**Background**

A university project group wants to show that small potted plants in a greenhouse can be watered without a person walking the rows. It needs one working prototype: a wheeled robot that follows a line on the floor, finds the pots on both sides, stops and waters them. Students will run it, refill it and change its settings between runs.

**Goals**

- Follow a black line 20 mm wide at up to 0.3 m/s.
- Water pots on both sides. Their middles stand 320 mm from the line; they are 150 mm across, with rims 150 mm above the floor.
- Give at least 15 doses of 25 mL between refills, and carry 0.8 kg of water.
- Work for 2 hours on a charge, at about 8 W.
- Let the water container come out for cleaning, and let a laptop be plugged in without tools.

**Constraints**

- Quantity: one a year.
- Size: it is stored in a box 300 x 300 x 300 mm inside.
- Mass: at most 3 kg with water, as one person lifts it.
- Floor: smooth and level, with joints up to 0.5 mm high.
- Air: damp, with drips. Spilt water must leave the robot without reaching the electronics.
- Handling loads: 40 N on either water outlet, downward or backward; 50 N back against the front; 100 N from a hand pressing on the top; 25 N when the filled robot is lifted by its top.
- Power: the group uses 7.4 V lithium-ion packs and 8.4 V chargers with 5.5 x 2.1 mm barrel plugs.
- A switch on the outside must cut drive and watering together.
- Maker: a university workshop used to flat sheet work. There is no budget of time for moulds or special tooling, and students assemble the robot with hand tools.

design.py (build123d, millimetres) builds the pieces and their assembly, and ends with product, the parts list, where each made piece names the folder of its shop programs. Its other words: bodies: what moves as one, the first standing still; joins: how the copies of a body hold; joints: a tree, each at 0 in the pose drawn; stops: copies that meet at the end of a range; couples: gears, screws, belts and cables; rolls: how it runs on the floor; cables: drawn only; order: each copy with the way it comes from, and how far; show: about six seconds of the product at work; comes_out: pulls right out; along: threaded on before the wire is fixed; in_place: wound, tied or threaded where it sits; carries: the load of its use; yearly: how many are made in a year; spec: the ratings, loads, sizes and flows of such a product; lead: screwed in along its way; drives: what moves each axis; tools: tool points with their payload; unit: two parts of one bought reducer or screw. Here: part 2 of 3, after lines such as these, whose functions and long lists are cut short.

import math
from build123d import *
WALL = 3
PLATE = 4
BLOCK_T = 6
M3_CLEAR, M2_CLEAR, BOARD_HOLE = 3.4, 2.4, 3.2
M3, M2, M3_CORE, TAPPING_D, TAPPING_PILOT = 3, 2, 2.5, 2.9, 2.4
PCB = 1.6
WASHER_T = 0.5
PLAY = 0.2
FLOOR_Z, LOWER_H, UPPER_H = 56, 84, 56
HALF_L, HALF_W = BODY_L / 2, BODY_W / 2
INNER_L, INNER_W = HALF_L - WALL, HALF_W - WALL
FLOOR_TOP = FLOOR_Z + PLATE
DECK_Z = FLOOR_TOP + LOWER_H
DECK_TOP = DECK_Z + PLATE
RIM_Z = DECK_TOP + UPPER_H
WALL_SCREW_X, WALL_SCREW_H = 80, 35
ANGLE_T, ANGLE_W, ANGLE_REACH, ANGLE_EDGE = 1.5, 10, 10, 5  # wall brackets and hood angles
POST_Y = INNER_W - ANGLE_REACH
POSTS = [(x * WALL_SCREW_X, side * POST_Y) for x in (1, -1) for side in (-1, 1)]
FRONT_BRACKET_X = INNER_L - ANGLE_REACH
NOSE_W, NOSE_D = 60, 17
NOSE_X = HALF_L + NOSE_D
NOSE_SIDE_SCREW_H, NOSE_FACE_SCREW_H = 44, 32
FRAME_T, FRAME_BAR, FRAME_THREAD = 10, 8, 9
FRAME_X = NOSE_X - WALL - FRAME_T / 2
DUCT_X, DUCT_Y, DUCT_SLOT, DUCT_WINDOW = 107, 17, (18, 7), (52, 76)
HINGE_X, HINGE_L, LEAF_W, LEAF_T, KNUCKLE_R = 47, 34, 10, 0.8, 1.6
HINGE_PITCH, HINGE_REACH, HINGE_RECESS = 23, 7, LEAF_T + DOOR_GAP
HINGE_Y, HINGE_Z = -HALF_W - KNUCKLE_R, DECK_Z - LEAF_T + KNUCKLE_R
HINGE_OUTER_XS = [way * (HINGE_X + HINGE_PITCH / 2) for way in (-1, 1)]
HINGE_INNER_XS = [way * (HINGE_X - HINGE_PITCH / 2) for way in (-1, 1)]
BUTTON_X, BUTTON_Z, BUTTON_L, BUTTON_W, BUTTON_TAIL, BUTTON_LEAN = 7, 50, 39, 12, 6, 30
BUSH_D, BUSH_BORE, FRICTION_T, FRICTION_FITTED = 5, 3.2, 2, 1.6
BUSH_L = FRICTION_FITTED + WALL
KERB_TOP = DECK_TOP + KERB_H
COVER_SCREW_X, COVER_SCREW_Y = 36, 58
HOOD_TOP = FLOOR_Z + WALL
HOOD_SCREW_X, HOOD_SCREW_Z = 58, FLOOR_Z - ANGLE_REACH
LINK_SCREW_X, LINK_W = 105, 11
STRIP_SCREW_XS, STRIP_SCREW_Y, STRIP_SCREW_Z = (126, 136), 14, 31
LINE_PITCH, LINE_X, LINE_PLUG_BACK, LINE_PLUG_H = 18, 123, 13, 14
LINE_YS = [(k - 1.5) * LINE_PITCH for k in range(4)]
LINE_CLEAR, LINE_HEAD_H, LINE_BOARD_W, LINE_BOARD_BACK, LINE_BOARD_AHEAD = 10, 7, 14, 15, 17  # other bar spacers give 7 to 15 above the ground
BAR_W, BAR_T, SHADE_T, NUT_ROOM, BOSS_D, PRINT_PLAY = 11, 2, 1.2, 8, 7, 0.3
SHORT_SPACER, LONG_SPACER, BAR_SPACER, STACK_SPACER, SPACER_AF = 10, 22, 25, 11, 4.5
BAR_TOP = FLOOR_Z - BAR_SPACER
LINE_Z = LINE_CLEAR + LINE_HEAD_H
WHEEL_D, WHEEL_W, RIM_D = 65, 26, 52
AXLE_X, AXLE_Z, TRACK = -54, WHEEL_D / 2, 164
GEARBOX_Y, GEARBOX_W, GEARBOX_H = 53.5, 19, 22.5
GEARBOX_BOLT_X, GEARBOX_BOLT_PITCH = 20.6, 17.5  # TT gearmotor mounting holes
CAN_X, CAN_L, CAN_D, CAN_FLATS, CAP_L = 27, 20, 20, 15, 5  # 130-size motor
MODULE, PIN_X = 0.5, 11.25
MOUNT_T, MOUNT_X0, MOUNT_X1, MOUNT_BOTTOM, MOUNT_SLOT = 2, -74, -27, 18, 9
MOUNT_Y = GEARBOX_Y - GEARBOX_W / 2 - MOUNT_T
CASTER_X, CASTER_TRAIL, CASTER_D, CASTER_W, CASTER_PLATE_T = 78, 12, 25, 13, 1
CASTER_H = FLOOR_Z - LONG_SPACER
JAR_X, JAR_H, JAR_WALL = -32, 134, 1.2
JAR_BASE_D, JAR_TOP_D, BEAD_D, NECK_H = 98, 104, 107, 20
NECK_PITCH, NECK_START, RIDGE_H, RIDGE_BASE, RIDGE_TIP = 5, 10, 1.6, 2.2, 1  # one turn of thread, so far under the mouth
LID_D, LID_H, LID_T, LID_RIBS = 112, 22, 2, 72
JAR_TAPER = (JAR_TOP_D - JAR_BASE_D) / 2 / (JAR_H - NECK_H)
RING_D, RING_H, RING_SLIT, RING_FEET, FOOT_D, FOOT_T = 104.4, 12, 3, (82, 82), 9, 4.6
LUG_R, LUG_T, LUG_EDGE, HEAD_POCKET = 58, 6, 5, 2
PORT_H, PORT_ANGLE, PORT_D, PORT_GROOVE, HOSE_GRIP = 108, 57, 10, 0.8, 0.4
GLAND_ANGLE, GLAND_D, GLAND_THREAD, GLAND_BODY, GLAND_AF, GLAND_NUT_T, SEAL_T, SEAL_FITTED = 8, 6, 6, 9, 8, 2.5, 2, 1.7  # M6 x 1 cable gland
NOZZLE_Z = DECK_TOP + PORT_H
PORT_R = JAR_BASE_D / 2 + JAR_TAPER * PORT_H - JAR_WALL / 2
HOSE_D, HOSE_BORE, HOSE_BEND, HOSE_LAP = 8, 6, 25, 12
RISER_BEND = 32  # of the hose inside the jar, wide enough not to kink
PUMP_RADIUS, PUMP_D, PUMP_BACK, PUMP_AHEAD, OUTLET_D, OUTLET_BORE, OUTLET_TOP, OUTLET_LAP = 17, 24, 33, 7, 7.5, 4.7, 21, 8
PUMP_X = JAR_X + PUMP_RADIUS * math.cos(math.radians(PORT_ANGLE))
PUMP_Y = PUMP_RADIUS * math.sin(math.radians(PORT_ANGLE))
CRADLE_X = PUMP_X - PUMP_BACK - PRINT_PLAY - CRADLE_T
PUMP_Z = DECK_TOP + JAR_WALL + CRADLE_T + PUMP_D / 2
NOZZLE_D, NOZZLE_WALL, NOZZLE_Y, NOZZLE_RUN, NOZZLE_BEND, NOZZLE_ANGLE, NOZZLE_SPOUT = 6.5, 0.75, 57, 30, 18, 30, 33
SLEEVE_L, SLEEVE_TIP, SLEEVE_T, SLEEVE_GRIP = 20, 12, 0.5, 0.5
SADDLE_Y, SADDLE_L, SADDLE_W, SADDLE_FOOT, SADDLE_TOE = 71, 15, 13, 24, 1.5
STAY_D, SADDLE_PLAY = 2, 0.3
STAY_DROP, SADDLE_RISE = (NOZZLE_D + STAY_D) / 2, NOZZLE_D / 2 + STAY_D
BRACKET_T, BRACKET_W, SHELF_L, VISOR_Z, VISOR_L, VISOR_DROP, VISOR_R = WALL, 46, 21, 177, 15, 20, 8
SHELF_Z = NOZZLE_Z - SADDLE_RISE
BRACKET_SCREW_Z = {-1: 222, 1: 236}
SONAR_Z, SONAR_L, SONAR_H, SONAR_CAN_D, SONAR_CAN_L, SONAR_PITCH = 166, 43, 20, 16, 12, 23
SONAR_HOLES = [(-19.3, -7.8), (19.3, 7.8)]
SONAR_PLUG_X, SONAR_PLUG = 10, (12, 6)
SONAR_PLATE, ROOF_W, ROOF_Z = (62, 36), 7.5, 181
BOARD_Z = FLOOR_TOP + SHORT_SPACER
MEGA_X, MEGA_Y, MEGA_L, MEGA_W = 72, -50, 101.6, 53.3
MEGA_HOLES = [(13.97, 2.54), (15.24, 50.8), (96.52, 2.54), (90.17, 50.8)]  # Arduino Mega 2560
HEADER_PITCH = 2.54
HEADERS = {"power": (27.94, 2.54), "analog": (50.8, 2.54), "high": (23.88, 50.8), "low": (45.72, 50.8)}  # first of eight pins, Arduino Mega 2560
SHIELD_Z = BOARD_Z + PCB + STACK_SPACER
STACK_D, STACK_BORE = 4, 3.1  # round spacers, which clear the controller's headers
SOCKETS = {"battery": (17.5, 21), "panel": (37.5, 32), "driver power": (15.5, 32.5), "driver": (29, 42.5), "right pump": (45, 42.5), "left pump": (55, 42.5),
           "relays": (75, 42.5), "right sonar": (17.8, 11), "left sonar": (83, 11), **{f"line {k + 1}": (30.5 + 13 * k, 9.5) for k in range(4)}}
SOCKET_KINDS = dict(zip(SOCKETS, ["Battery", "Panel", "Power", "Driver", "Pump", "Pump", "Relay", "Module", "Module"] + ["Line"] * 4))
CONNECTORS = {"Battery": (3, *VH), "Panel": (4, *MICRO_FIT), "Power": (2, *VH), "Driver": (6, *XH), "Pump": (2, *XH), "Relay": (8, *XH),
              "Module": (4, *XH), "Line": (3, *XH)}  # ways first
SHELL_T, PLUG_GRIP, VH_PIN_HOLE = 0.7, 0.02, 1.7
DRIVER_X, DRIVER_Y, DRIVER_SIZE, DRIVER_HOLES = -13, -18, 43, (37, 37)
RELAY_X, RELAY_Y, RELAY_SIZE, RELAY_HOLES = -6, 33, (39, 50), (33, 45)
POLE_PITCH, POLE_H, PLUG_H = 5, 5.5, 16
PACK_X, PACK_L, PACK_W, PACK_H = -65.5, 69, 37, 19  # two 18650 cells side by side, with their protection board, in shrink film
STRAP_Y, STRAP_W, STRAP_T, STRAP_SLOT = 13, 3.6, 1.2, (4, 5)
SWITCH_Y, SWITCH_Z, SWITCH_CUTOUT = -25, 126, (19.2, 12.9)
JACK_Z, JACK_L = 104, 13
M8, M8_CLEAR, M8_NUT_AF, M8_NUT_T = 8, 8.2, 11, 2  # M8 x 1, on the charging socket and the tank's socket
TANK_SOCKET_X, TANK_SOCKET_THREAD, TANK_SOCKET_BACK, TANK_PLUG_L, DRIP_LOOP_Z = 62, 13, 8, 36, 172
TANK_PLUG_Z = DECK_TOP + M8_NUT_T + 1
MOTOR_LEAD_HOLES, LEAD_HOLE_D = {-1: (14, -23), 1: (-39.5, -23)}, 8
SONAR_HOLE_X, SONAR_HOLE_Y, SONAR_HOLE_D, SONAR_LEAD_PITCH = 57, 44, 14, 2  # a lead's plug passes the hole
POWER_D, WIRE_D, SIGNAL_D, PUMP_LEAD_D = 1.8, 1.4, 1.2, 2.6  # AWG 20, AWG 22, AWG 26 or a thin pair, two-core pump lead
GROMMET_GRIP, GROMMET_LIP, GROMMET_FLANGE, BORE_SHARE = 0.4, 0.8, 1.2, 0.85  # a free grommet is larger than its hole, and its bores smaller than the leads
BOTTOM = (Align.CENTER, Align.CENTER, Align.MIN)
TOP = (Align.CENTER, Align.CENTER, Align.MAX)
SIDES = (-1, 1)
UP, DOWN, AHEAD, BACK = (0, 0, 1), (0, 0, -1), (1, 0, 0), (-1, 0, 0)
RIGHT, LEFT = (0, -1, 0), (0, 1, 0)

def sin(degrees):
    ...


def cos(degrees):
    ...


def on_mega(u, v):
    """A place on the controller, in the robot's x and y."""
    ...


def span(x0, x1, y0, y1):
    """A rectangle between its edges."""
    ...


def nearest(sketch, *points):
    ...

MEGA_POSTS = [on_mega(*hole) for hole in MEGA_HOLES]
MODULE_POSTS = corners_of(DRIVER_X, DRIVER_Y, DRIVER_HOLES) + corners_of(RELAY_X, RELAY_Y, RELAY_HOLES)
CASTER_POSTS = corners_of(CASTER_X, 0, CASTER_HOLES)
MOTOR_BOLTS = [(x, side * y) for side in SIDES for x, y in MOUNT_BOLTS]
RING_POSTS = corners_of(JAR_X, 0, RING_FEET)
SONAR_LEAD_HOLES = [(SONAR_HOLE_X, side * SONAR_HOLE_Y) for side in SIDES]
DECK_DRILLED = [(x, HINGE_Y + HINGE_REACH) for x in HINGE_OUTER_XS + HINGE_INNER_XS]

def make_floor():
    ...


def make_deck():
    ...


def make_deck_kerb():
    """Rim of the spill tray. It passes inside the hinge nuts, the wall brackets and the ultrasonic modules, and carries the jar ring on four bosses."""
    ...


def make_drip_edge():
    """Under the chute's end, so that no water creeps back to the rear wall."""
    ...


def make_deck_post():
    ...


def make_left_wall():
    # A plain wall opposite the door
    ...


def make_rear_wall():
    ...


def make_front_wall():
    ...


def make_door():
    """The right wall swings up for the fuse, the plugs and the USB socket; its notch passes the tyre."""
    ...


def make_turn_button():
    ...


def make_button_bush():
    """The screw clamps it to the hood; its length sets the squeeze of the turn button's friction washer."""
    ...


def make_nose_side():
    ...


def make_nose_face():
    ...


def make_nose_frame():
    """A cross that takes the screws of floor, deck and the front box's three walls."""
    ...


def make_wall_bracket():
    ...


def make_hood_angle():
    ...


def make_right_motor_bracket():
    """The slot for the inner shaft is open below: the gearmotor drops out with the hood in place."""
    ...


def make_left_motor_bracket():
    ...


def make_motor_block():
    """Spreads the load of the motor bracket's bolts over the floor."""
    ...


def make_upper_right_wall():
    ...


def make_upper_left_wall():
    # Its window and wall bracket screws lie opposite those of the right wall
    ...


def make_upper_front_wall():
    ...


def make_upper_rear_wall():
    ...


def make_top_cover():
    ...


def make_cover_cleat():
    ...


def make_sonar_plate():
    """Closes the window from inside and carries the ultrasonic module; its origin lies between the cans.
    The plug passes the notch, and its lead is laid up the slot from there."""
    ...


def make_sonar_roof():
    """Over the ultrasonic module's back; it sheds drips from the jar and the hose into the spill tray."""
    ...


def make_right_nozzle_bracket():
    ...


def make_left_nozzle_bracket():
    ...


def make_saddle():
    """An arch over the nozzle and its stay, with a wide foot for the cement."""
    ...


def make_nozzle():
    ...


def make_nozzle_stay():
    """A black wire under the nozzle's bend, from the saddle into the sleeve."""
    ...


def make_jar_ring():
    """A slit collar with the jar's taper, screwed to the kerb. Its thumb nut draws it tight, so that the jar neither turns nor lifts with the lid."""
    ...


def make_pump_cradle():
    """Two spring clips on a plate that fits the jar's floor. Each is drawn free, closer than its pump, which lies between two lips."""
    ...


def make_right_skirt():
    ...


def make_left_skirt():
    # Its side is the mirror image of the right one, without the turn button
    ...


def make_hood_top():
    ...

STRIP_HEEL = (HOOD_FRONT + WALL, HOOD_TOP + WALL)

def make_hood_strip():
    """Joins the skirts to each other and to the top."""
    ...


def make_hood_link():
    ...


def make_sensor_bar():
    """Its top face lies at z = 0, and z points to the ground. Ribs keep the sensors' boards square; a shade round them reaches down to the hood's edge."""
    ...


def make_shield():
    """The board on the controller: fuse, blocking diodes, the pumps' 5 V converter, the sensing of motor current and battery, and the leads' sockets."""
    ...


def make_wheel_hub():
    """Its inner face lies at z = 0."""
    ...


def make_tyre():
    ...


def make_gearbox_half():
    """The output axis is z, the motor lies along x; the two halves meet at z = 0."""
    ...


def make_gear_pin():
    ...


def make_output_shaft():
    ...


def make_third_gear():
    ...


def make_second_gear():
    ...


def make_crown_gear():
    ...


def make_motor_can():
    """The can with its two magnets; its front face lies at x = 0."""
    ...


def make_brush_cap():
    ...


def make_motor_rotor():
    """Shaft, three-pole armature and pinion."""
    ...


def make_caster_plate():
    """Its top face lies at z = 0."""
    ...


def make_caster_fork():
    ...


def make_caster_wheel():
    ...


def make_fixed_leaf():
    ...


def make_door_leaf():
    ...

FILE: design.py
# ---------------------------------------------------------------- bought: water system

def radial(angle, radius, height):
    """A plane on the jar whose z points outward."""
    return Plane((radius * cos(angle), radius * sin(angle), height), x_dir=(-sin(angle), cos(angle), 0), z_dir=(cos(angle), sin(angle), 0))


def gland_seat(side):
    """On the jar's inner face and square to it, with z pointing outward."""
    return radial(side * GLAND_ANGLE, PORT_R - JAR_WALL / 2, PORT_H).location * Rot(math.degrees(math.atan(JAR_TAPER)), 0, 0)


def thread_ridge(radius, way, height):
    """One turn of a ridge that stands out from that radius (way 1) or in from it (way -1)."""
    with BuildPart() as part:
        with BuildLine() as path:
            Helix(NECK_PITCH, NECK_PITCH, radius, center=(0, 0, height))
        with BuildSketch(Plane.XZ):
            flank = [(radius - way * 0.4, RIDGE_BASE / 2), (radius + way * RIDGE_H, RIDGE_TIP / 2)]
            add(Face(Wire.make_polygon([(r, height - half) for r, half in flank] + [(r, height + half) for r, half in flank[::-1]])))
        sweep(path=path.wire(), is_frenet=True)
    return part.part


def make_jar():
    base, top, shoulder = JAR_BASE_D / 2, JAR_TOP_D / 2, JAR_H - NECK_H
    ridge = thread_ridge(top, 1, JAR_H - NECK_START)
    with BuildPart() as part:
        with BuildSketch(Plane.XZ) as section:
            Polygon((0, 0), (base, 0), (top, shoulder), (BEAD_D / 2, shoulder + 0.5), (BEAD_D / 2, shoulder + 1.5), (top, shoulder + 2), (top, JAR_H),
                    (top - JAR_WALL, JAR_H), (top - JAR_WALL, shoulder), (base - JAR_WALL, JAR_WALL), (0, JAR_WALL), align=None)
            fillet(nearest(section, (base - JAR_WALL, JAR_WALL)), 1)
            fillet(nearest(section, (base, 0)), 2)
        revolve(axis=Axis.Z)
        with Locations([radial(side * PORT_ANGLE, PORT_R, PORT_H) for side in SIDES]):
            Cylinder(PORT_D / 2, 6, mode=Mode.SUBTRACT)
        with Locations([gland_seat(side) for side in SIDES]):
            Cylinder((GLAND_D + PLAY) / 2, 6, mode=Mode.SUBTRACT)
        add(ridge, rotation=(0, 0, 90))
    return part.part


def make_lid():
    bore = LID_D / 2 - LID_T
    ridge = thread_ridge(bore, -1, LID_H - LID_T - NECK_START - (RIDGE_BASE + RIDGE_TIP) / 2)
    with BuildPart() as part:
        Cylinder(LID_D / 2, LID_H, align=BOTTOM)
        fillet(part.edges().sort_by(Axis.Z)[-1], 2)
        Cylinder(bore, LID_H - LID_T, align=BOTTOM, mode=Mode.SUBTRACT)
        add(ridge, rotation=(0, 0, 90))
        with BuildSketch(Plane.XY.offset(1.5)):
            with PolarLocations(LID_D / 2, LID_RIBS):
                Rectangle(1, 1.4)
        extrude(amount=LID_H - 4, mode=Mode.SUBTRACT)
        Hole(0.75)  # vent
    return part.part


def grommet(hole, groove, bores):
    """Drawn free: fitted, its wall is squeezed by up to about three tenths. Its groove's middle lies at z = 0; bores are (x, diameter)."""
    with BuildPart() as part:
        Cylinder((hole + GROMMET_GRIP) / 2, groove)
        with Locations([(0, 0, way * (groove + GROMMET_FLANGE) / 2) for way in SIDES]):
            Cylinder(hole / 2 + GROMMET_LIP, GROMMET_FLANGE)
        for x, diameter in bores:
            with Locations((x, 0)):
                Hole(diameter / 2)
    return part.part


def two_lead_grommet(hole, groove, pitch, lead_d):
    return grommet(hole, groove, [(way * pitch / 2, round(BORE_SHARE * lead_d, 1)) for way in SIDES])


def make_hose_grommet():
    """Unslit. Its groove is narrower than the jar's wall and its bore smaller than the hose; both are wetted with silicone at fitting."""
    return grommet(PORT_D, PORT_GROOVE, [(0, HOSE_D - HOSE_GRIP)])


def make_lead_gland():
    """Its shoulder lies at z = 0. The cap, inside the jar, squeezes a seal round one pump's lead."""
    with BuildPart() as part:
        with BuildSketch(Plane.XY, Plane.XY.offset(-GLAND_NUT_T - 1)):
            RegularPolygon(GLAND_AF / 2, 6, major_radius=False)
        extrude(amount=-GLAND_NUT_T)
        with Locations((0, 0, GLAND_THREAD)):
            Cylinder(GLAND_D / 2, GLAND_THREAD + GLAND_BODY, align=TOP)
        Hole(PUMP_LEAD_D / 2)
    return part.part


def make_sonar_grommet():
    return two_lead_grommet(SONAR_HOLE_D, PLATE, SONAR_LEAD_PITCH, SIGNAL_D)


def make_floor_grommet():
    """Grips a motor's leads, so that no pull reaches its solder tags."""
    return two_lead_grommet(LEAD_HOLE_D, PLATE, POLE_PITCH, WIRE_D)


def make_duct_grommet():
    """Edge strip round a slot of the front box's floor."""
    with BuildPart() as part:
        for growth, height, mode in ((0.8, PLATE + 2, Mode.ADD), (-0.8, PLATE + 2, Mode.SUBTRACT)):
            with BuildSketch():
                SlotOverall(*[size + 2 * growth for size in DUCT_SLOT], rotation=90)
            extrude(amount=height / 2, both=True, mode=mode)
        with BuildSketch():
            SlotOverall(*[size + 2 for size in DUCT_SLOT], rotation=90)
            SlotOverall(*DUCT_SLOT, rotation=90, mode=Mode.SUBTRACT)
        extrude(amount=PLATE / 2, both=True, mode=Mode.SUBTRACT)
    return part.part


def make_pump_housing():
    """The outlet points up from the origin, the inlet forward."""
    with BuildPart() as part:
        with Locations(Plane.YZ.offset(-PUMP_BACK)):
            Cylinder(PUMP_D / 2, PUMP_BACK + PUMP_AHEAD, align=BOTTOM)
        fillet(part.edges().filter_by(GeomType.CIRCLE), 1.5)
        with Locations(Plane.YZ):
            Cylinder(OUTLET_D / 2, 12, align=BOTTOM)
        Cylinder(OUTLET_D / 2, OUTLET_TOP, align=BOTTOM)  # a radial outlet
        with Locations(Plane.YZ):
            Cylinder(PUMP_D / 2 - 2, 9, mode=Mode.SUBTRACT)
            Cylinder(OUTLET_BORE / 2, 12, align=BOTTOM, mode=Mode.SUBTRACT)
            Cylinder(1.03, 8, align=TOP, mode=Mode.SUBTRACT)
        Cylinder(OUTLET_BORE / 2, OUTLET_TOP, align=BOTTOM, mode=Mode.SUBTRACT)
        with BuildSketch(Plane.YZ.offset(-6)):
            Circle(CAN_D / 2)
            Rectangle(CAN_D, CAN_FLATS, mode=Mode.INTERSECT)
        extrude(amount=-CAN_L - CAP_L, mode=Mode.SUBTRACT)
    return part.part


def make_pump_motor():
    with BuildPart() as part:
        with BuildSketch(Plane.YZ.offset(-6)):
            Circle(CAN_D / 2)
            Rectangle(CAN_D, CAN_FLATS, mode=Mode.INTERSECT)
        extrude(amount=-CAN_L - CAP_L)
        with Locations(Plane.YZ.offset(-6)):
            Hole(1.03, CAN_L + 3)
        with Locations(Plane.YZ.offset(-8)):
            Hole(6.8, CAN_L - 4)
    return part.part


def make_impeller():
    """With the motor's shaft and armature."""
    with BuildPart() as part:
        with Locations(Plane.YZ):
            Cylinder(1, CAN_L + 8, align=TOP)
        with Locations(Plane.YZ.offset(-8.2)):
            Cylinder(6.4, CAN_L - 4.4, align=TOP)
        with Locations(Plane.YZ.offset(-4)):
            Cylinder(8, 1, align=BOTTOM)
            Cylinder(2.2, 4, align=BOTTOM)
        with BuildSketch(Plane.YZ.offset(-3)):
            with PolarLocations(4.8, 5):
                Rectangle(6, 1)
        extrude(amount=5)
    return part.part


def make_left_hose():
    """From the pump's outlet up, out through the jar's wall and on to the nozzle; its origin is the jar's axis at the pump's height."""
    outward = Vector(cos(PORT_ANGLE), sin(PORT_ANGLE))
    outlet, level = outward * PUMP_RADIUS, Vector(0, 0, NOZZLE_Z - PUMP_Z)
    stretched, port = outlet + (0, 0, OUTLET_TOP - OUTLET_LAP), outward * (PORT_R - JAR_WALL) + level
    with BuildPart() as part:
        with BuildLine() as path:
            FilletPolyline(outlet + (0, 0, OUTLET_TOP + 3), outlet + level, port, radius=RISER_BEND)
            FilletPolyline(port, outward * (-JAR_X / cos(PORT_ANGLE)) + level, Vector(-JAR_X, NOZZLE_Y + HOSE_LAP) + level, radius=HOSE_BEND)
        with BuildSketch(Plane(outlet + (0, 0, OUTLET_TOP + 3))):
            Circle(HOSE_D / 2)
            Circle(HOSE_BORE / 2, mode=Mode.SUBTRACT)
        sweep(path=path.wire())
        with BuildSketch(Plane(stretched, x_dir=AHEAD, z_dir=RIGHT)):
            wide = OUTLET_D / 2 - 0.05
            Polygon((wide, 0), (wide + 1, 0), (wide + 1, OUTLET_LAP), (HOSE_D / 2, OUTLET_LAP + 3), (HOSE_BORE / 2, OUTLET_LAP + 3), (wide, OUTLET_LAP), align=None)
        revolve(axis=Axis(stretched, UP))
    return part.part


def make_right_hose():
    return mirror(make_left_hose(), Plane.XZ)


def sleeve(bore, outside, length):
    with BuildPart() as part:
        Cylinder(outside / 2, length, align=BOTTOM)
        Hole(bore / 2)
    return part.part


def make_hose_sleeve():
    """The ring that keeps the hose on the nozzle."""
    return sleeve(HOSE_D - SLEEVE_GRIP, HOSE_D + 1, HOSE_LAP)


def make_nozzle_sleeve():
    """As shrunk round the nozzle and its stay, which lies toward -y."""
    with BuildPart() as part:
        with BuildSketch():
            for growth, mode in ((SLEEVE_T, Mode.ADD), (-0.05, Mode.SUBTRACT)):
                big, small = NOZZLE_D / 2 + growth, STAY_D / 2 + growth
                down = (big - small) / STAY_DROP
                out = math.sqrt(1 - down ** 2)
                Circle(big, mode=mode)
                with Locations((0, -STAY_DROP)):
                    Circle(small, mode=mode)
                Polygon((-big * out, -big * down), (-small * out, -STAY_DROP - small * down), (small * out, -STAY_DROP - small * down), (big * out, -big * down),
                        align=None, mode=mode)
        extrude(amount=SLEEVE_L)
    return part.part


def make_hose_tie():
    with BuildPart() as part:
        Cylinder(OUTLET_D / 2 + 1.9, 2.5, align=BOTTOM)
        with Locations((-OUTLET_D / 2 - 2.8, 0)):
            Box(3.5, 4, 2.5, align=BOTTOM)
        Hole(OUTLET_D / 2 + 0.8)
    return part.part


# ---------------------------------------------------------------- bought: electrics

def make_sonar_board():
    """SRF05: its front face lies at z = 0."""
    with BuildPart() as part:
        Box(SONAR_L, SONAR_H, PCB, align=TOP)
        with Locations((-10, 1, -PCB), (8, 1, -PCB)):
            Box(9, 4, 1.5, align=TOP)
        with Locations(SONAR_HOLES):
            Hole(M2_CLEAR / 2)
    return part.part


def make_sonar_can():
    with BuildPart() as part:
        Cylinder(SONAR_CAN_D / 2, SONAR_CAN_L, align=BOTTOM)
        with Locations((0, 0, SONAR_CAN_L)):
            Hole(SONAR_CAN_D / 2 - 1.2, 3)
    return part.part


def make_sonar_mesh():
    return sleeve(0.4, SONAR_CAN_D - 2.4, 2.4)


def make_sonar_plug():
    with BuildPart() as part:
        with Locations((SONAR_PLUG_X, -(SONAR_H + SONAR_PLUG[1]) / 2, -PCB)):
            Box(*SONAR_PLUG, PCB + 2 * WALL, align=BOTTOM)
    return part.part


def make_line_sensor():
    """The screw hole is the origin; the reflex sensor looks down from the front end. Its pins are supply, ground, digital and analogue output."""
    with BuildPart() as part:
        with BuildSketch():
            add(span(-LINE_BOARD_BACK, LINE_BOARD_AHEAD, -LINE_BOARD_W / 2, LINE_BOARD_W / 2))
        extrude(amount=PCB)
        with Locations((11, 0)):
            Box(5.8, 10.2, LINE_HEAD_H, align=TOP)
        with Locations((10, 0, PCB)):
            Box(7, 7, 4.5, align=BOTTOM)  # trimmer of the digital output, which is not used
        with Locations((-6.5, 0, PCB)):
            Box(4, 5, 1.5, align=BOTTOM)
        with Locations((-LINE_PLUG_BACK, 0, PCB)):
            Box(HEADER_PITCH, 4 * HEADER_PITCH, LINE_PLUG_H, align=BOTTOM)
        Hole(BOARD_HOLE / 2)
    return part.part


def make_controller():
    """Arduino Mega 2560."""
    rows = [(18.8, 50.8, 10), (*HEADERS["low"], 8), (68.58, 50.8, 8), (*HEADERS["power"], 8), (*HEADERS["analog"], 8), (73.66, 2.54, 8)]
    with BuildPart() as part:
        with BuildSketch():
            add(span(0, MEGA_L, 0, MEGA_W))
            with Locations(MEGA_HOLES):
                Circle(BOARD_HOLE / 2, mode=Mode.SUBTRACT)
        extrude(amount=PCB)
        with BuildSketch(Plane.XY.offset(PCB)):
            for u, v, pins in rows:
                add(span(u - 1.2, u + (pins - 1) * HEADER_PITCH + 1.2, v - 1.27, v + 1.27))
            for u, v in HEADERS.values():
                add(span(u - 0.5, u + 7 * HEADER_PITCH + 0.5, v - 0.5, v + 0.5), mode=Mode.SUBTRACT)
            add(span(92.9, 97.8, 6.4, 52))
        extrude(amount=8.4)
        for u, v, size in ((1.7, 38, (16, 12, 10.8)), (4.5, 8, (13, 9, 10.8)), (52, 28, (14, 14, 1.2)), (20, 34, (5, 5, 1)), (8, 18, (6.5, 7, 1.8))):
            with Locations((u, v, PCB)):
                Box(*size, align=BOTTOM)  # USB socket, supply jack, processor, USB bridge, regulator
        with Locations((19, 11, PCB), (26, 11, PCB)):
            Cylinder(3.1, 5.5, align=BOTTOM)
    return part.part


DRIVER_SUPPLY_X, DRIVER_MOTOR_Y, DRIVER_PLUG = -7.5, -5, (8, -17)


def make_motor_driver():
    """L298N module: supply terminal and signal plug at -y, a motor terminal at each side, the bridge on its heat sink at +y."""
    edge = DRIVER_SIZE / 2
    with BuildPart() as part:
        Box(DRIVER_SIZE, DRIVER_SIZE, PCB, align=BOTTOM)
        with GridLocations(*DRIVER_HOLES, 2, 2):
            Hole(BOARD_HOLE / 2)
        with BuildSketch(Plane.XY.offset(PCB)):
            add(span(-11.5, 11.5, 8, 12))
            with Locations((0, 16.5)):
                with GridLocations(5.4, 1, 5, 1):
                    Rectangle(1.4, 10)
        extrude(amount=24)
        with BuildSketch(Plane.XY.offset(PCB)):
            with Locations((DRIVER_SUPPLY_X, 3.75 - edge)):
                Rectangle(3 * POLE_PITCH, 7.5)
            with Locations([(way * (edge - 3.75), DRIVER_MOTOR_Y) for way in SIDES]):
                Rectangle(7.5, 2 * POLE_PITCH)
            with Locations((-6, -7), (6, -3)):
                Circle(4)
        extrude(amount=10)
        with Locations((0, 5.8, PCB)):
            Box(20, 4.5, 17, align=BOTTOM)
        with Locations((*DRIVER_PLUG, PCB)):
            Box(14, HEADER_PITCH, PLUG_H, align=BOTTOM)
    return part.part


RELAY_POLE_YS = [side * 9 + k * POLE_PITCH for side in SIDES for k in (0, 1)]  # common and normally open


def make_relay_module():
    with BuildPart() as part:
        Box(*RELAY_SIZE, PCB, align=BOTTOM)
        with GridLocations(*RELAY_HOLES, 2, 2):
            Hole(BOARD_HOLE / 2)
        for side in SIDES:
            with Locations((3.75 - RELAY_SIZE[0] / 2, side * 9, PCB)):
                Box(7.5, 3 * POLE_PITCH, 10, align=BOTTOM)
            with Locations((-1.5, side * 9, PCB)):
                Box(19, 15.5, 15.5, align=BOTTOM)
            with Locations((11.5, side * 11, PCB)):
                Box(4, 6.5, 3, align=BOTTOM)
        with Locations((RELAY_HOLES[0] / 2, 0, PCB)):
            Box(HEADER_PITCH, 4 * HEADER_PITCH, PLUG_H, align=BOTTOM)
    return part.part


def make_battery_pack():
    with BuildPart() as part:
        with BuildSketch(Plane.XZ):
            SlotOverall(PACK_W, PACK_H)
        extrude(amount=PACK_L / 2, both=True)
    return part.part


def make_pack_strap():
    """As drawn tight over the pack and under the floor; its origin lies on the pack's axis."""
    with BuildPart() as part:
        with BuildSketch(Plane.XZ):
            for growth, mode in ((STRAP_T, Mode.ADD), (0, Mode.SUBTRACT)):
                SlotOverall(PACK_W + 2 * growth, PACK_H + 2 * growth, mode=mode)
                add(span(-PACK_W / 2 - growth, PACK_W / 2 + growth, -PACK_H / 2 - PLATE - growth, 0), mode=mode)
        extrude(amount=STRAP_W / 2, both=True)
        with Locations((0, 0, PACK_H / 2)):
            Box(5.5, STRAP_W + 2, 4.5, align=BOTTOM)
    return part.part


def make_charging_socket():
    """For a 5.5 x 2.1 barrel plug; the panel's face lies at z = 0."""
    with BuildPart() as part:
        Cylinder(5, 2, align=BOTTOM)
        Cylinder(M8 / 2, 8, align=TOP)
        Cylinder(3.25, JACK_L, align=TOP)
        with BuildSketch(Plane.XY.offset(2)):
            Circle(2.85)
            Circle(1, mode=Mode.SUBTRACT)
        extrude(amount=-10, mode=Mode.SUBTRACT)
    return part.part


def make_tank_socket():
    """M8 round connector, put through the deck from below; its sealed shoulder lies at z = 0."""
    with BuildPart() as part:
        with BuildSketch():
            RegularPolygon(M8_NUT_AF / 2, 6, major_radius=False)
        extrude(amount=-2)
        with Locations((0, 0, -TANK_SOCKET_BACK)):
            Cylinder(M8 / 2, TANK_SOCKET_BACK + TANK_SOCKET_THREAD, align=BOTTOM)
    return part.part


def make_tank_plug():
    """Takes both pumps' leads; its coupling nut screws on the tank's socket."""
    with BuildPart() as part:
        Cylinder(6, 8, align=BOTTOM)
        Cylinder(5, TANK_PLUG_L, align=BOTTOM)
        chamfer(part.edges().sort_by(Axis.Z)[-1], 1.5)
        Cylinder(M8 / 2, DECK_Z + TANK_SOCKET_THREAD - TANK_PLUG_Z, align=BOTTOM, mode=Mode.SUBTRACT)
    return part.part


def plug_outline(kind, grip=0):
    """A plug's section round its row of contacts, with the rib that keys it."""
    ways, pitch = CONNECTORS[kind][:2]
    with BuildSketch() as outline:
        add(span(-ways * pitch / 2 - 0.4, ways * pitch / 2 + 0.4, -pitch - grip, 0.6 * pitch + grip))
        with Locations((0, -pitch)):
            Rectangle(1.2, 2 * SHELL_T)
    return outline.sketch


def socket_shell(kind):
    ways, pitch, height, _ = CONNECTORS[kind]
    outline, reach = plug_outline(kind), ways * pitch / 2 + 0.4 + SHELL_T
    with BuildPart() as part:
        with BuildSketch():
            add(span(-reach, reach, -pitch - SHELL_T, 0.6 * pitch + SHELL_T))
        extrude(amount=height)
        with BuildSketch(Plane.XY.offset(SHELL_T)):
            add(outline)
        extrude(amount=height, mode=Mode.SUBTRACT)
    return part.part


def plug_body(kind):
    ways, pitch, _, height = CONNECTORS[kind]
    outline = plug_outline(kind, PLUG_GRIP)
    with BuildPart() as part:
        with BuildSketch(Plane.XY.offset(SHELL_T)):
            add(outline)
        extrude(amount=height - SHELL_T)
        with Locations((0, 0, height)):
            with GridLocations(pitch, 1, ways, 1):
                Box(0.6 * pitch, 0.6 * pitch, 0.5, align=TOP, mode=Mode.SUBTRACT)
    return part.part


def make_switch():
    with BuildPart() as part:
        Box(19, 12.7, 11, align=TOP)
        Box(21, 15, 2, align=BOTTOM)
        with GridLocations(7, 1, 2, 1):
            Box(0.8, 4.8, 17.1, align=TOP)
        with BuildSketch(Plane.XZ):
            Polygon((-8.3, 2), (8.3, 2), (8.3, 5.1), (0, 3.2), (-8.3, 3.1), align=None)
            for way in SIDES:
                add(Face(Wire.make_polygon([(way * 9, -WALL), (way * 9, -8), (way * 9.5, -8), (way * 10, -WALL)][::way])))
        extrude(amount=5, both=True)
    return part.part


# ---------------------------------------------------------------- bought: fasteners

def pan_screw(d, length):
    head, height = {M3: (5.6, 2.4), M2: (4, 1.6), TAPPING_D: (5.5, 2.4)}[d]
    with BuildPart() as part:
        with BuildSketch(Plane.XZ):
            with BuildLine():
                Polyline((0.29 * head, height), (0, height), (0, -length), (0.38 * d, -length), (d / 2, 0.12 * d - length), (d / 2, 0), (head / 2, 0), (head / 2, 0.42 * height))
                RadiusArc((head / 2, 0.42 * height), (0.29 * head, height), -0.7 * height)
            make_face()
        revolve(axis=Axis.Z)
        with BuildSketch(Plane.XY.offset(height)):
            Rectangle(0.9 * d, 0.22 * d)
            Rectangle(0.22 * d, 0.9 * d)
        extrude(amount=-height / 2, mode=Mode.SUBTRACT)
    return part.part


def hexagon(across_flats, height, d):
    with BuildPart() as part:
        with BuildSketch():
            RegularPolygon(across_flats / 2, 6, major_radius=False)
            Circle(d / 2, mode=Mode.SUBTRACT)
        extrude(amount=height)
    return part.part


def make_lock_nut():
    nut = hexagon(5.5, 2.4, M3)
    with BuildPart() as part:
        add(nut)
        Cylinder(2.6, 4, align=BOTTOM)
        Hole(M3 / 2)
    return part.part


def make_ring_bolt():
    with BuildPart() as part:
        with BuildSketch():
            RegularPolygon(5.5 / 2, 6, major_radius=False)
        extrude(amount=2)
        Cylinder(M3 / 2, 20, align=TOP)
    return part.part


def make_thumb_nut():
    with BuildPart() as part:
        Cylinder(3, 3.9, align=BOTTOM)
        with Locations((0, 0, 3.9)):
            Cylinder(6, 3, align=BOTTOM)
        Hole(M3 / 2)
    return part.part


# ---------------------------------------------------------------- places

def at(x, y, z, facing=UP, along=None):
    """A place whose z axis points along facing."""
    return Plane((x, y, z), x_dir=along or (LEFT if facing[0] else AHEAD), z_dir=facing).location


def side_wall(y, z, x=0):
    """For a sheet that stands lengthwise, with its left face at y."""
    return at(x, y, z, RIGHT)


def end_wall(x, z):
    """For a sheet that stands across, with its rear face at x."""
    return at(x, 0, z, AHEAD)


def outward(side):
    return (0, side, 0)


def gearmotor(side):
    return at(AXLE_X, side * GEARBOX_Y, AXLE_Z, RIGHT)


def wheel(side):
    return at(AXLE_X, side * (TRACK - WHEEL_W) / 2, AXLE_Z, outward(side))


def sonar(side):
    return at(0, side * (INNER_W - WALL), SONAR_Z, outward(side), (-side, 0, 0))


def pump(side):
    return at(PUMP_X, side * PUMP_Y, PUMP_Z)


def spout(side, back):
    """On the nozzle's axis, so far back from its tip, pointing outward."""
    run = NOZZLE_SPOUT - back
    return at(0, side * (NOZZLE_Y + NOZZLE_RUN + NOZZLE_BEND * sin(NOZZLE_ANGLE) + run * cos(NOZZLE_ANGLE)),
              NOZZLE_Z + NOZZLE_BEND * (1 - cos(NOZZLE_ANGLE)) + run * sin(NOZZLE_ANGLE), (0, side * cos(NOZZLE_ANGLE), sin(NOZZLE_ANGLE)), (-side, 0, 0))


JAR = at(JAR_X, 0, DECK_TOP)
MEGA = at(MEGA_X, MEGA_Y, BOARD_Z, UP, LEFT)
BUTTON = at(BUTTON_X, -HALF_W, BUTTON_Z, RIGHT)
WALL_BRACKETS = [at(x, math.copysign(INNER_W, y), DECK_TOP, UP, (0, -math.copysign(1, y), 0)) for x, y in POSTS] + [at(INNER_L, 0, DECK_TOP, UP, BACK)]
WALL_SCREWS = [at(x, math.copysign(HALF_W, y), DECK_TOP + WALL_SCREW_H, (0, math.copysign(1, y), 0)) for x, y in POSTS] + [at(HALF_L, 0, DECK_TOP + WALL_SCREW_H, AHEAD)]
GEARBOX_BOLTS = [at(AXLE_X + GEARBOX_BOLT_X, side * (GEARBOX_Y + GEARBOX_W / 2), AXLE_Z + way * GEARBOX_BOLT_PITCH / 2, outward(side)) for side in SIDES for way in SIDES]
MOTOR_BLOCK_BOLTS = [at(x, y, FLOOR_TOP + BLOCK_T) for x, y in MOTOR_BOLTS]
RING_BOLT = at(JAR_X + LUG_R, HEAD_POCKET - RING_SLIT / 2 - LUG_T, KERB_TOP + RING_H / 2, RIGHT, UP)
JACK = at(-HALF_L, SWITCH_Y, JACK_Z, BACK)
ANGLE_SCREWS = [at(HOOD_SCREW_X, side * POST_Y, FLOOR_TOP) for side in SIDES]
SKIRT_SCREWS = [at(HOOD_SCREW_X, side * HALF_W, HOOD_SCREW_Z, outward(side)) for side in SIDES]
LINK_SCREWS = [at(LINK_SCREW_X, side * POST_Y, HOOD_TOP + WASHER_T) for side in SIDES]
STRIP_SCREWS = [at(STRIP_HEEL[0], side * STRIP_SCREW_Y, STRIP_SCREW_Z, AHEAD) for side in SIDES]
BRACKET_SCREWS = [at(0, side * (HALF_W + BRACKET_T), BRACKET_SCREW_Z[side], outward(side)) for side in SIDES]
DECK_SCREW = at(FRONT_BRACKET_X, 0, DECK_TOP + ANGLE_T)
LEAF_BOLTS = [at(x, y, DECK_Z - LEAF_T, DOWN) for x, y in DECK_DRILLED]
DOOR_SCREWS = [at(x, -HALF_W - LEAF_T, HINGE_Z - HINGE_REACH, RIGHT) for x in HINGE_OUTER_XS + HINGE_INNER_XS]
SONAR_SCREWS = [sonar(side) * Pos(x, y, -PCB) * Rot(180, 0, 0) for side in SIDES for x, y in SONAR_HOLES]


def sockets_of(kind):
    return [MEGA * Pos(*SOCKETS[name], SHIELD_Z + PCB - BOARD_Z) for name in SOCKETS if SOCKET_KINDS[name] == kind]


def behind(screw, grip):
    """Where the nut of a screw bears."""
    return screw * Pos(0, 0, -grip) * Rot(180, 0, 0)


if __name__ == "__main__":
    m3 = {length: pan_screw(M3, length) for length in (6, 8, 10, 12, 14, 18, 30)}
    m2 = {length: pan_screw(M2, length) for length in (6, 8)}
    nut3, nut2, lock_nut, washer = hexagon(5.5, 2.4, M3), hexagon(4, 1.6, M2), make_lock_nut(), sleeve(3.2, 7, WASHER_T)
    short_spacer, long_spacer, bar_spacer = (hexagon(SPACER_AF, length, M3) for length in (SHORT_SPACER, LONG_SPACER, BAR_SPACER))
    stack_spacer, tapping_screw, panel_nut = sleeve(STACK_BORE, STACK_D, STACK_SPACER), pan_screw(TAPPING_D, 9.5), hexagon(M8_NUT_AF, M8_NUT_T, M8)
    gland, gland_seal, gland_nut = make_lead_gland(), sleeve(GLAND_D, GLAND_AF, SEAL_T), hexagon(GLAND_AF, GLAND_NUT_T, GLAND_D)
    post, block, nose_side, wall_bracket, hood_angle = make_deck_post(), make_motor_block(), make_nose_side(), make_wall_bracket(), make_hood_angle()
    link, cleat, sonar_plate, saddle, nozzle = make_hood_link(), make_cover_cleat(), make_sonar_plate(), make_saddle(), make_nozzle()
    hub, tyre, half, pin, shaft = make_wheel_hub(), make_tyre(), make_gearbox_half(), make_gear_pin(), make_output_shaft()
    third, second, crown, can, cap, rotor = make_third_gear(), make_second_gear(), make_crown_gear(), make_motor_can(), make_brush_cap(), make_motor_rotor()
    fixed_leaf, door_leaf, housing, pump_motor, impeller = make_fixed_leaf(), make_door_leaf(), make_pump_housing(), make_pump_motor(), make_impeller()
    hose_grommet, sonar_grommet, hose_sleeve, nozzle_sleeve, tie = make_hose_grommet(), make_sonar_grommet(), make_hose_sleeve(), make_nozzle_sleeve(), make_hose_tie()
    sonar_board, sonar_can, sonar_mesh, sonar_plug = make_sonar_board(), make_sonar_can(), make_sonar_mesh(), make_sonar_plug()
    sonar_roof, strap = make_sonar_roof(), make_pack_strap()
    line_sensor, stay, floor_grommet, duct_grommet = make_line_sensor(), make_nozzle_stay(), make_floor_grommet(), make_duct_grommet()
    sockets, plugs = ({kind: make(kind) for kind in set(SOCKET_KINDS.values())} for make in (socket_shell, plug_body))
    assembly = Compound(children=[
        at(0, 0, FLOOR_Z) * make_floor(),  # Floor-1
        at(0, 0, DECK_Z) * make_deck(),  # Deck-1
        at(0, 0, DECK_TOP) * make_deck_kerb(),  # Deck kerb-1

        at(0, 0, DECK_Z - WALL) * make_drip_edge(),  # Drip edge-1
        *[at(x, y, FLOOR_TOP) * post for x, y in POSTS],  # Deck post
        side_wall(HALF_W, FLOOR_TOP) * make_left_wall(),  # Left wall-1
        end_wall(-HALF_L, FLOOR_TOP) * make_rear_wall(),  # Rear wall-1
        end_wall(INNER_L, FLOOR_TOP) * make_front_wall(),  # Front wall-1
        side_wall(-INNER_W, FLOOR_TOP) * make_door(),  # Door-1
        *[side_wall(y, FLOOR_TOP, HALF_L) * nose_side for y in (WALL - NOSE_W / 2, NOSE_W / 2)],  # Nose side
        end_wall(NOSE_X - WALL, FLOOR_TOP) * make_nose_face(),  # Nose face-1
        end_wall(FRAME_X - FRAME_T / 2, FLOOR_TOP) * make_nose_frame(),  # Nose frame-1
        BUTTON * Pos(0, 0, FRICTION_FITTED) * Rot(0, 0, -BUTTON_LEAN) * make_turn_button(),  # Turn button-1
        BUTTON * make_button_bush(),  # Button bush-1
        side_wall(-INNER_W, DECK_TOP) * make_upper_right_wall(),  # Upper right wall-1
        side_wall(HALF_W, DECK_TOP) * make_upper_left_wall(),  # Upper left wall-1
        end_wall(INNER_L, DECK_TOP) * make_upper_front_wall(),  # Upper front wall-1
        end_wall(-HALF_L, DECK_TOP) * make_upper_rear_wall(),  # Upper rear wall-1
        *[place * wall_bracket for place in WALL_BRACKETS],  # Wall bracket
        at(0, 0, RIM_Z) * make_top_cover(),  # Top cover-1
        *[at(COVER_SCREW_X, side * COVER_SCREW_Y, RIM_Z - BLOCK_T) * cleat for side in SIDES],  # Cover cleat
        *[sonar(side) * sonar_plate for side in SIDES],  # Sonar plate
        *[at(0, side * (INNER_W - WALL - ROOF_W / 2), ROOF_Z) * sonar_roof for side in SIDES],  # Sonar roof
        at(0, -HALF_W, SHELF_Z, UP, RIGHT) * make_right_nozzle_bracket(),  # Right nozzle bracket-1
        at(0, HALF_W, SHELF_Z, UP, LEFT) * make_left_nozzle_bracket(),  # Left nozzle bracket-1
        *[at(0, side * SADDLE_Y, NOZZLE_Z, outward(side), (-side, 0, 0)) * saddle for side in SIDES],  # Saddle
        *[at(0, side * NOZZLE_Y, NOZZLE_Z, UP, outward(side)) * nozzle for side in SIDES],  # Nozzle
        *[at(0, side * SADDLE_Y, NOZZLE_Z - STAY_DROP, UP, outward(side)) * stay for side in SIDES],  # Nozzle stay
        at(JAR_X, 0, KERB_TOP) * make_jar_ring(),  # Jar ring-1
        at(CRADLE_X, 0, DECK_TOP + JAR_WALL, AHEAD) * make_pump_cradle(),  # Pump cradle-1
        make_right_skirt(),  # Right skirt-1
        make_left_skirt(),  # Left skirt-1
        at(0, 0, FLOOR_Z) * make_hood_top(),  # Hood top-1
        at(STRIP_HEEL[0], 0, STRIP_HEEL[1], DOWN, BACK) * make_hood_strip(),  # Hood strip-1
        *[at(HOOD_SCREW_X, side * INNER_W, FLOOR_Z, DOWN, outward(-side)) * hood_angle for side in SIDES],  # Hood angle
        *[at(WALL_SCREW_X, side * POST_Y, FLOOR_Z - WALL) * link for side in SIDES],  # Hood link
        at(0, 0, BAR_TOP, DOWN) * make_sensor_bar(),  # Sensor bar-1
        at(AXLE_X, -MOUNT_Y, FLOOR_Z, DOWN, RIGHT) * make_right_motor_bracket(),  # Right motor bracket-1
        at(AXLE_X, MOUNT_Y, FLOOR_Z, DOWN, LEFT) * make_left_motor_bracket(),  # Left motor bracket-1
        at(0, 0, FLOOR_TOP + BLOCK_T, DOWN) * block,  # Motor block-1
        at(0, 0, FLOOR_TOP) * block,  # Motor block-2
        MEGA * Pos(0, 0, SHIELD_Z - BOARD_Z) * make_shield(),  # Shield-1
        *[wheel(side) * hub for side in SIDES],  # Wheel hub
        *[wheel(side) * tyre for side in SIDES],  # Tyre
        *[gearmotor(side) * half for side in SIDES],  # Gearbox case
        *[gearmotor(side) * Rot(180, 0, 0) * half for side in SIDES],  # Gearbox cover
        *[gearmotor(side) * Pos(PIN_X, 0) * pin for side in SIDES],  # Gear pin
        *[gearmotor(side) * shaft for side in SIDES],  # Output shaft
        *[gearmotor(side) * Pos(PIN_X, 0) * third for side in SIDES],  # Third gear
        *[gearmotor(side) * second for side in SIDES],  # Second gear
        *[gearmotor(side) * Pos(PIN_X, 0) * crown for side in SIDES],  # Crown gear
        *[gearmotor(side) * Pos(CAN_X, 0) * can for side in SIDES],  # Motor can
        *[gearmotor(side) * Pos(CAN_X + CAN_L, 0) * cap for side in SIDES],  # Brush cap
        *[gearmotor(side) * Pos(CAN_X, 0) * rotor for side in SIDES],  # Motor rotor
        at(CASTER_X, 0, CASTER_H) * make_caster_plate(),  # Caster plate-1
        at(CASTER_X, 0, CASTER_H) * make_caster_fork(),  # Caster fork-1
        at(CASTER_X - CASTER_TRAIL, 0, CASTER_D / 2, LEFT) * make_caster_wheel(),  # Caster wheel-1
        *[at(way * HINGE_X, HINGE_Y, HINGE_Z) * fixed_leaf for way in SIDES],  # Fixed leaf
        *[at(way * HINGE_X, HINGE_Y, HINGE_Z) * door_leaf for way in SIDES],  # Door leaf
        JAR * make_jar(),  # Jar-1
        JAR * Pos(0, 0, JAR_H + LID_T - LID_H) * make_lid(),  # Lid-1
        *[JAR * radial(side * PORT_ANGLE, PORT_R - 0.15, PORT_H).location * hose_grommet for side in SIDES],  # Hose grommet
        *[JAR * gland_seat(side) * Pos(0, 0, -SEAL_FITTED) * gland for side in SIDES],  # Lead gland
        *[JAR * gland_seat(side) * Pos(0, 0, -SEAL_FITTED) * gland_seal for side in SIDES],  # Gland seal
        *[JAR * gland_seat(side) * Pos(0, 0, JAR_WALL) * gland_nut for side in SIDES],  # Gland nut
        at(TANK_SOCKET_X, 0, DECK_Z) * make_tank_socket(),  # Tank socket-1
        at(TANK_SOCKET_X, 0, TANK_PLUG_Z) * make_tank_plug(),  # Tank plug-1
        *[at(x, y, DECK_Z + PLATE / 2) * sonar_grommet for x, y in SONAR_LEAD_HOLES],  # Sonar grommet
        *[at(x, y, FLOOR_Z + PLATE / 2, UP, LEFT) * floor_grommet for x, y in MOTOR_LEAD_HOLES.values()],  # Floor grommet
        *[at(DUCT_X, side * DUCT_Y, FLOOR_Z + PLATE / 2) * duct_grommet for side in SIDES],  # Duct grommet
        *[pump(side) * housing for side in SIDES],  # Pump housing
        *[pump(side) * pump_motor for side in SIDES],  # Pump motor
        *[pump(side) * impeller for side in SIDES],  # Impeller
        at(JAR_X, 0, PUMP_Z) * make_right_hose(),  # Right hose-1
        at(JAR_X, 0, PUMP_Z) * make_left_hose(),  # Left hose-1
        *[pump(side) * Pos(0, 0, OUTLET_TOP - 5) * tie for side in SIDES],  # Hose tie
        *[at(0, side * NOZZLE_Y, NOZZLE_Z, outward(side)) * hose_sleeve for side in SIDES],  # Hose sleeve
        *[spout(side, SLEEVE_TIP + SLEEVE_L) * nozzle_sleeve for side in SIDES],  # Nozzle sleeve
        *[sonar(side) * sonar_board for side in SIDES],  # Sonar board
        *[sonar(side) * Pos(way * SONAR_PITCH / 2, 0) * sonar_can for side in SIDES for way in SIDES],  # Sonar can
        *[sonar(side) * Pos(way * SONAR_PITCH / 2, 0, SONAR_CAN_L - 3) * sonar_mesh for side in SIDES for way in SIDES],  # Sonar mesh
        *[sonar(side) * sonar_plug for side in SIDES],  # Sonar plug
        *[at(LINE_X, y, LINE_Z) * line_sensor for y in LINE_YS],  # Line sensor
        *[place * sockets["Battery"] for place in sockets_of("Battery")],  # Battery socket
        *[place * plugs["Battery"] for place in sockets_of("Battery")],  # Battery plug
        *[place * sockets["Panel"] for place in sockets_of("Panel")],  # Panel socket
        *[place * plugs["Panel"] for place in sockets_of("Panel")],  # Panel plug
        *[place * sockets["Relay"] for place in sockets_of("Relay")],  # Relay socket
        *[place * plugs["Relay"] for place in sockets_of("Relay")],  # Relay plug
        *[place * sockets["Power"] for place in sockets_of("Power")],  # Power socket
        *[place * plugs["Power"] for place in sockets_of("Power")],  # Power plug
        *[place * sockets["Driver"] for place in sockets_of("Driver")],  # Driver socket
        *[place * plugs["Driver"] for place in sockets_of("Driver")],  # Driver plug
        *[place * sockets["Pump"] for place in sockets_of("Pump")],  # Pump socket
        *[place * plugs["Pump"] for place in sockets_of("Pump")],  # Pump plug
        *[place * sockets["Module"] for place in sockets_of("Module")],  # Module socket
        *[place * plugs["Module"] for place in sockets_of("Module")],  # Module plug
        *[place * sockets["Line"] for place in sockets_of("Line")],  # Line socket
        *[place * plugs["Line"] for place in sockets_of("Line")],  # Line plug
        MEGA * make_controller(),  # Controller-1
        at(DRIVER_X, DRIVER_Y, BOARD_Z) * make_motor_driver(),  # Motor driver-1
        at(RELAY_X, RELAY_Y, BOARD_Z) * make_relay_module(),  # Relay module-1
        at(PACK_X, 0, FLOOR_TOP + PACK_H / 2) * make_battery_pack(),  # Battery pack-1
        *[at(PACK_X, side * STRAP_Y, FLOOR_TOP + PACK_H / 2) * strap for side in SIDES],  # Pack strap
        JACK * make_charging_socket(),  # Charging socket-1
        behind(JACK, WALL) * panel_nut,  # Panel nut-1
        at(TANK_SOCKET_X, 0, DECK_TOP) * panel_nut,  # Panel nut-2
        at(-HALF_L, SWITCH_Y, SWITCH_Z, BACK) * make_switch(),  # Main switch-1
        *[at(x, y, FLOOR_TOP) * short_spacer for x, y in MEGA_POSTS + MODULE_POSTS],  # Board spacer
        *[at(x, y, BOARD_Z + PCB) * stack_spacer for x, y in MEGA_POSTS],  # Shield spacer
        *[at(x, y, CASTER_H) * long_spacer for x, y in CASTER_POSTS],  # Caster spacer
        *[at(x, 0, BAR_TOP) * bar_spacer for x in STRIP_SCREW_XS],  # Bar spacer
        *[at(x, y, FLOOR_Z, DOWN) * m3[8] for x, y in MEGA_POSTS + MODULE_POSTS],  # Spacer screw
        *[at(x, y, BOARD_Z + PCB) * m3[6] for x, y in MODULE_POSTS],  # Module screw
        *[at(x, y, SHIELD_Z + PCB) * m3[18] for x, y in MEGA_POSTS],  # Shield screw
        *[at(x, y, FLOOR_TOP) * m3[10] for x, y in CASTER_POSTS],  # Caster top screw
        *[at(x, y, CASTER_H - CASTER_PLATE_T, DOWN) * m3[6] for x, y in CASTER_POSTS],  # Caster screw
        *[at(x, y, FLOOR_Z - WALL * (x > 0), DOWN) * m3[12] for x, y in POSTS],  # Post foot screw
        *[at(x, y, DECK_TOP + ANGLE_T) * m3[12] for x, y in POSTS],  # Post head screw
        at(FRAME_X, 0, FLOOR_Z, DOWN) * m3[10],  # Nose screw-1
        at(FRAME_X, 0, DECK_TOP) * m3[10],  # Nose screw-2
        *[at(FRAME_X, side * NOSE_W / 2, FLOOR_TOP + NOSE_SIDE_SCREW_H, outward(side)) * m3[10] for side in SIDES],  # Nose screw
        at(NOSE_X, 0, FLOOR_TOP + NOSE_FACE_SCREW_H, AHEAD) * m3[10],  # Nose screw-5
        *[place * m3[18] for place in MOTOR_BLOCK_BOLTS],  # Mount screw
        *[behind(place, BLOCK_T + PLATE + MOUNT_T) * lock_nut for place in MOTOR_BLOCK_BOLTS],  # Mount nut
        *[place * m3[30] for place in GEARBOX_BOLTS],  # Gearbox screw
        *[behind(place, GEARBOX_W + MOUNT_T) * lock_nut for place in GEARBOX_BOLTS],  # Gearbox nut
        *[at(x, y, KERB_TOP + FOOT_T) * m3[10] for x, y in RING_POSTS],  # Ring screw
        RING_BOLT * make_ring_bolt(),  # Ring bolt-1
        behind(RING_BOLT, 2 * LUG_T + RING_SLIT - HEAD_POCKET) * make_thumb_nut(),  # Thumb nut-1
        *[place * m3[10] for place in ANGLE_SCREWS],  # Angle screw
        *[behind(place, PLATE + ANGLE_T) * nut3 for place in ANGLE_SCREWS],  # Angle nut
        *[place * m3[8] for place in SKIRT_SCREWS],  # Skirt screw
        *[behind(place, WALL + ANGLE_T) * nut3 for place in SKIRT_SCREWS],  # Skirt nut
        *[place * m3[10] for place in LINK_SCREWS],  # Link screw
        *[place * Pos(0, 0, -WASHER_T) * washer for place in LINK_SCREWS],  # Link washer
        *[behind(place, 2 * WALL + WASHER_T) * nut3 for place in LINK_SCREWS],  # Link nut
        *[place * m3[10] for place in STRIP_SCREWS],  # Strip screw
        *[behind(place, 2 * WALL) * nut3 for place in STRIP_SCREWS],  # Strip nut
        *[at(x, 0, STRIP_HEEL[1]) * m3[12] for x in STRIP_SCREW_XS],  # Hanger screw
        *[at(x, 0, BAR_TOP - BAR_T, DOWN) * m3[8] for x in STRIP_SCREW_XS],  # Bar screw
        *[at(LINE_X, y, LINE_Z, DOWN) * tapping_screw for y in LINE_YS],  # Sensor screw
        *[place * m3[8] for place in WALL_SCREWS],  # Wall screw
        *[behind(place, WALL + ANGLE_T) * nut3 for place in WALL_SCREWS],  # Wall nut
        DECK_SCREW * m3[10],  # Deck screw-1
        behind(DECK_SCREW, ANGLE_T + PLATE) * nut3,  # Deck nut-1
        *[place * m3[10] for place in BRACKET_SCREWS],  # Bracket screw
        *[behind(place, BRACKET_T + WALL) * nut3 for place in BRACKET_SCREWS],  # Bracket nut
        *[at(COVER_SCREW_X, side * COVER_SCREW_Y, RIM_Z + WALL) * m2[8] for side in SIDES],  # Cover screw
        *[place * m2[8] for place in LEAF_BOLTS],  # Leaf bolt
        *[behind(place, LEAF_T + PLATE) * nut2 for place in LEAF_BOLTS],  # Leaf nut
        *[place * m2[6] for place in DOOR_SCREWS],  # Door screw
        *[behind(place, LEAF_T + WALL) * nut2 for place in DOOR_SCREWS],  # Door nut
        *[place * m2[8] for place in SONAR_SCREWS],  # Sonar screw
        *[behind(place, WALL + PCB) * nut2 for place in SONAR_SCREWS],  # Sonar nut
        BUTTON * sleeve(BUSH_D, 9, FRICTION_T),  # Friction washer-1
        BUTTON * Pos(0, 0, BUSH_L) * washer,  # Button washer-1
        BUTTON * Pos(0, 0, BUSH_L + WASHER_T) * m3[14],  # Button screw-1
        behind(BUTTON, WALL) * lock_nut,  # Lock nut-1
    ])


# ---------------------------------------------------------------- leads

def lead(d, colour, *corners):
    """A lead in the chassis that runs straight from corner to corner and bends at 3.4 diameters."""
    points = [Vector(corner) for corner in corners]
    ways = [(b - a).normalized() for a, b in zip(points, points[1:])]
    stations = [(points[0], ways[0])]
    for corner, before, after in zip(points[1:], ways, ways[1:]):
        setback = 3.4 * d * math.tan(math.radians(before.get_angle(after)) / 2)
        stations += [(corner - before * setback, before), (corner + after * setback, after)]
    stations.append((points[-1], ways[-1]))
    return {"d": d, "finish": f"{colour} plastic", "through": [["chassis", [round(v, 2) for v in p], [round(v, 3) for v in way]] for p, way in stations]}


def from_plug(name, height, core):
    """The first two corners of a lead: on the shield's plug, and straight above it. Cores count from 0."""
    ways, pitch, _, plug_h = CONNECTORS[SOCKET_KINDS[name]]
    x, y = on_mega(SOCKETS[name][0] + (core - (ways - 1) / 2) * pitch, SOCKETS[name][1])
    return (x, y, SHIELD_Z + PCB + plug_h), (x, y, height)


def into_pole(x, y, facing, height):
    """The last corners of a lead that drops beside a screw terminal and turns into it."""
    out = (x + facing[0] * POLE_ROOM, y + facing[1] * POLE_ROOM)
    return (*out, height), (*out, POLE_Z), (x, y, POLE_Z)


POLE_Z, POLE_ROOM = BOARD_Z + POLE_H, 7
POLES = ((0, -1, "red"), (1, 1, "black"))  # core, side of the pair, colour
NAME = {-1: "right", 1: "left"}


def supply_leads():
    for core, colour in enumerate(("black", "white", "red")):
        end, height = (PACK_X + (core - 1) * 3, 3 - PACK_L / 2), 119 - 2.5 * core
        yield lead(POWER_D, colour, *from_plug("battery", height, core), (*end, height), (*end, FLOOR_TOP + PACK_H))
    for core, way, colour in POLES:
        blade, tag = SWITCH_Y + way * 3.5, SWITCH_Y + way * 2
        yield lead(POWER_D, "red", *from_plug("panel", SWITCH_Z, core), (-60, blade, SWITCH_Z), (17 - HALF_L, blade, SWITCH_Z))
        yield lead(WIRE_D, colour, *from_plug("panel", 122, core + 2), (-30, tag, 122), (-65, tag, JACK_Z), (JACK_L - HALF_L, tag, JACK_Z))
        pole, height = DRIVER_X + DRIVER_SUPPLY_X + (core - 1) * POLE_PITCH, 109 + 1.5 * way
        yield lead(POWER_D, colour, *from_plug("driver power", height, 1 - core), *into_pole(pole, DRIVER_Y - DRIVER_SIZE / 2, RIGHT, height))


def motor_leads():
    for side in SIDES:
        pole_x, hole_x = DRIVER_X - side * DRIVER_SIZE / 2, MOTOR_LEAD_HOLES[side][0]
        tag_x = AXLE_X + CAN_X + CAN_L + CAP_L + 2
        for _, way, colour in POLES:
            pole_y, tag_z = DRIVER_Y + DRIVER_MOTOR_Y + way * POLE_PITCH / 2, AXLE_Z + side * way * 7
            yield lead(WIRE_D, colour, (pole_x, pole_y, POLE_Z), (hole_x, pole_y, POLE_Z), (hole_x, pole_y, tag_z),
                       (tag_x + 10, side * (GEARBOX_Y - 15), tag_z), (tag_x + 10, side * GEARBOX_Y, tag_z), (tag_x, side * GEARBOX_Y, tag_z))


def control_leads():
    plug_z = BOARD_Z + PCB + PLUG_H
    for core, colour in enumerate(("brown", "orange", "yellow", "green", "blue", "purple")):
        pin = (DRIVER_X + DRIVER_PLUG[0] + (2.5 - core) * 2.3, DRIVER_Y + DRIVER_PLUG[1])
        yield lead(SIGNAL_D, colour, *from_plug("driver", 104, core), (*pin, 104), (*pin, plug_z))
    for core, colour in enumerate(("black", "yellow", "orange", "red")):
        pin = (RELAY_X + RELAY_HOLES[0] / 2, RELAY_Y + (core - 1.5) * HEADER_PITCH)
        yield lead(SIGNAL_D, colour, *from_plug("relays", 102, core + 4), (*pin, 102), (*pin, plug_z))
    for core, y in enumerate(RELAY_POLE_YS):
        yield lead(WIRE_D, ("red", "brown")[core % 2], *from_plug("relays", 108, core), *into_pole(RELAY_X - RELAY_SIZE[0] / 2, RELAY_Y + y, BACK, 108))
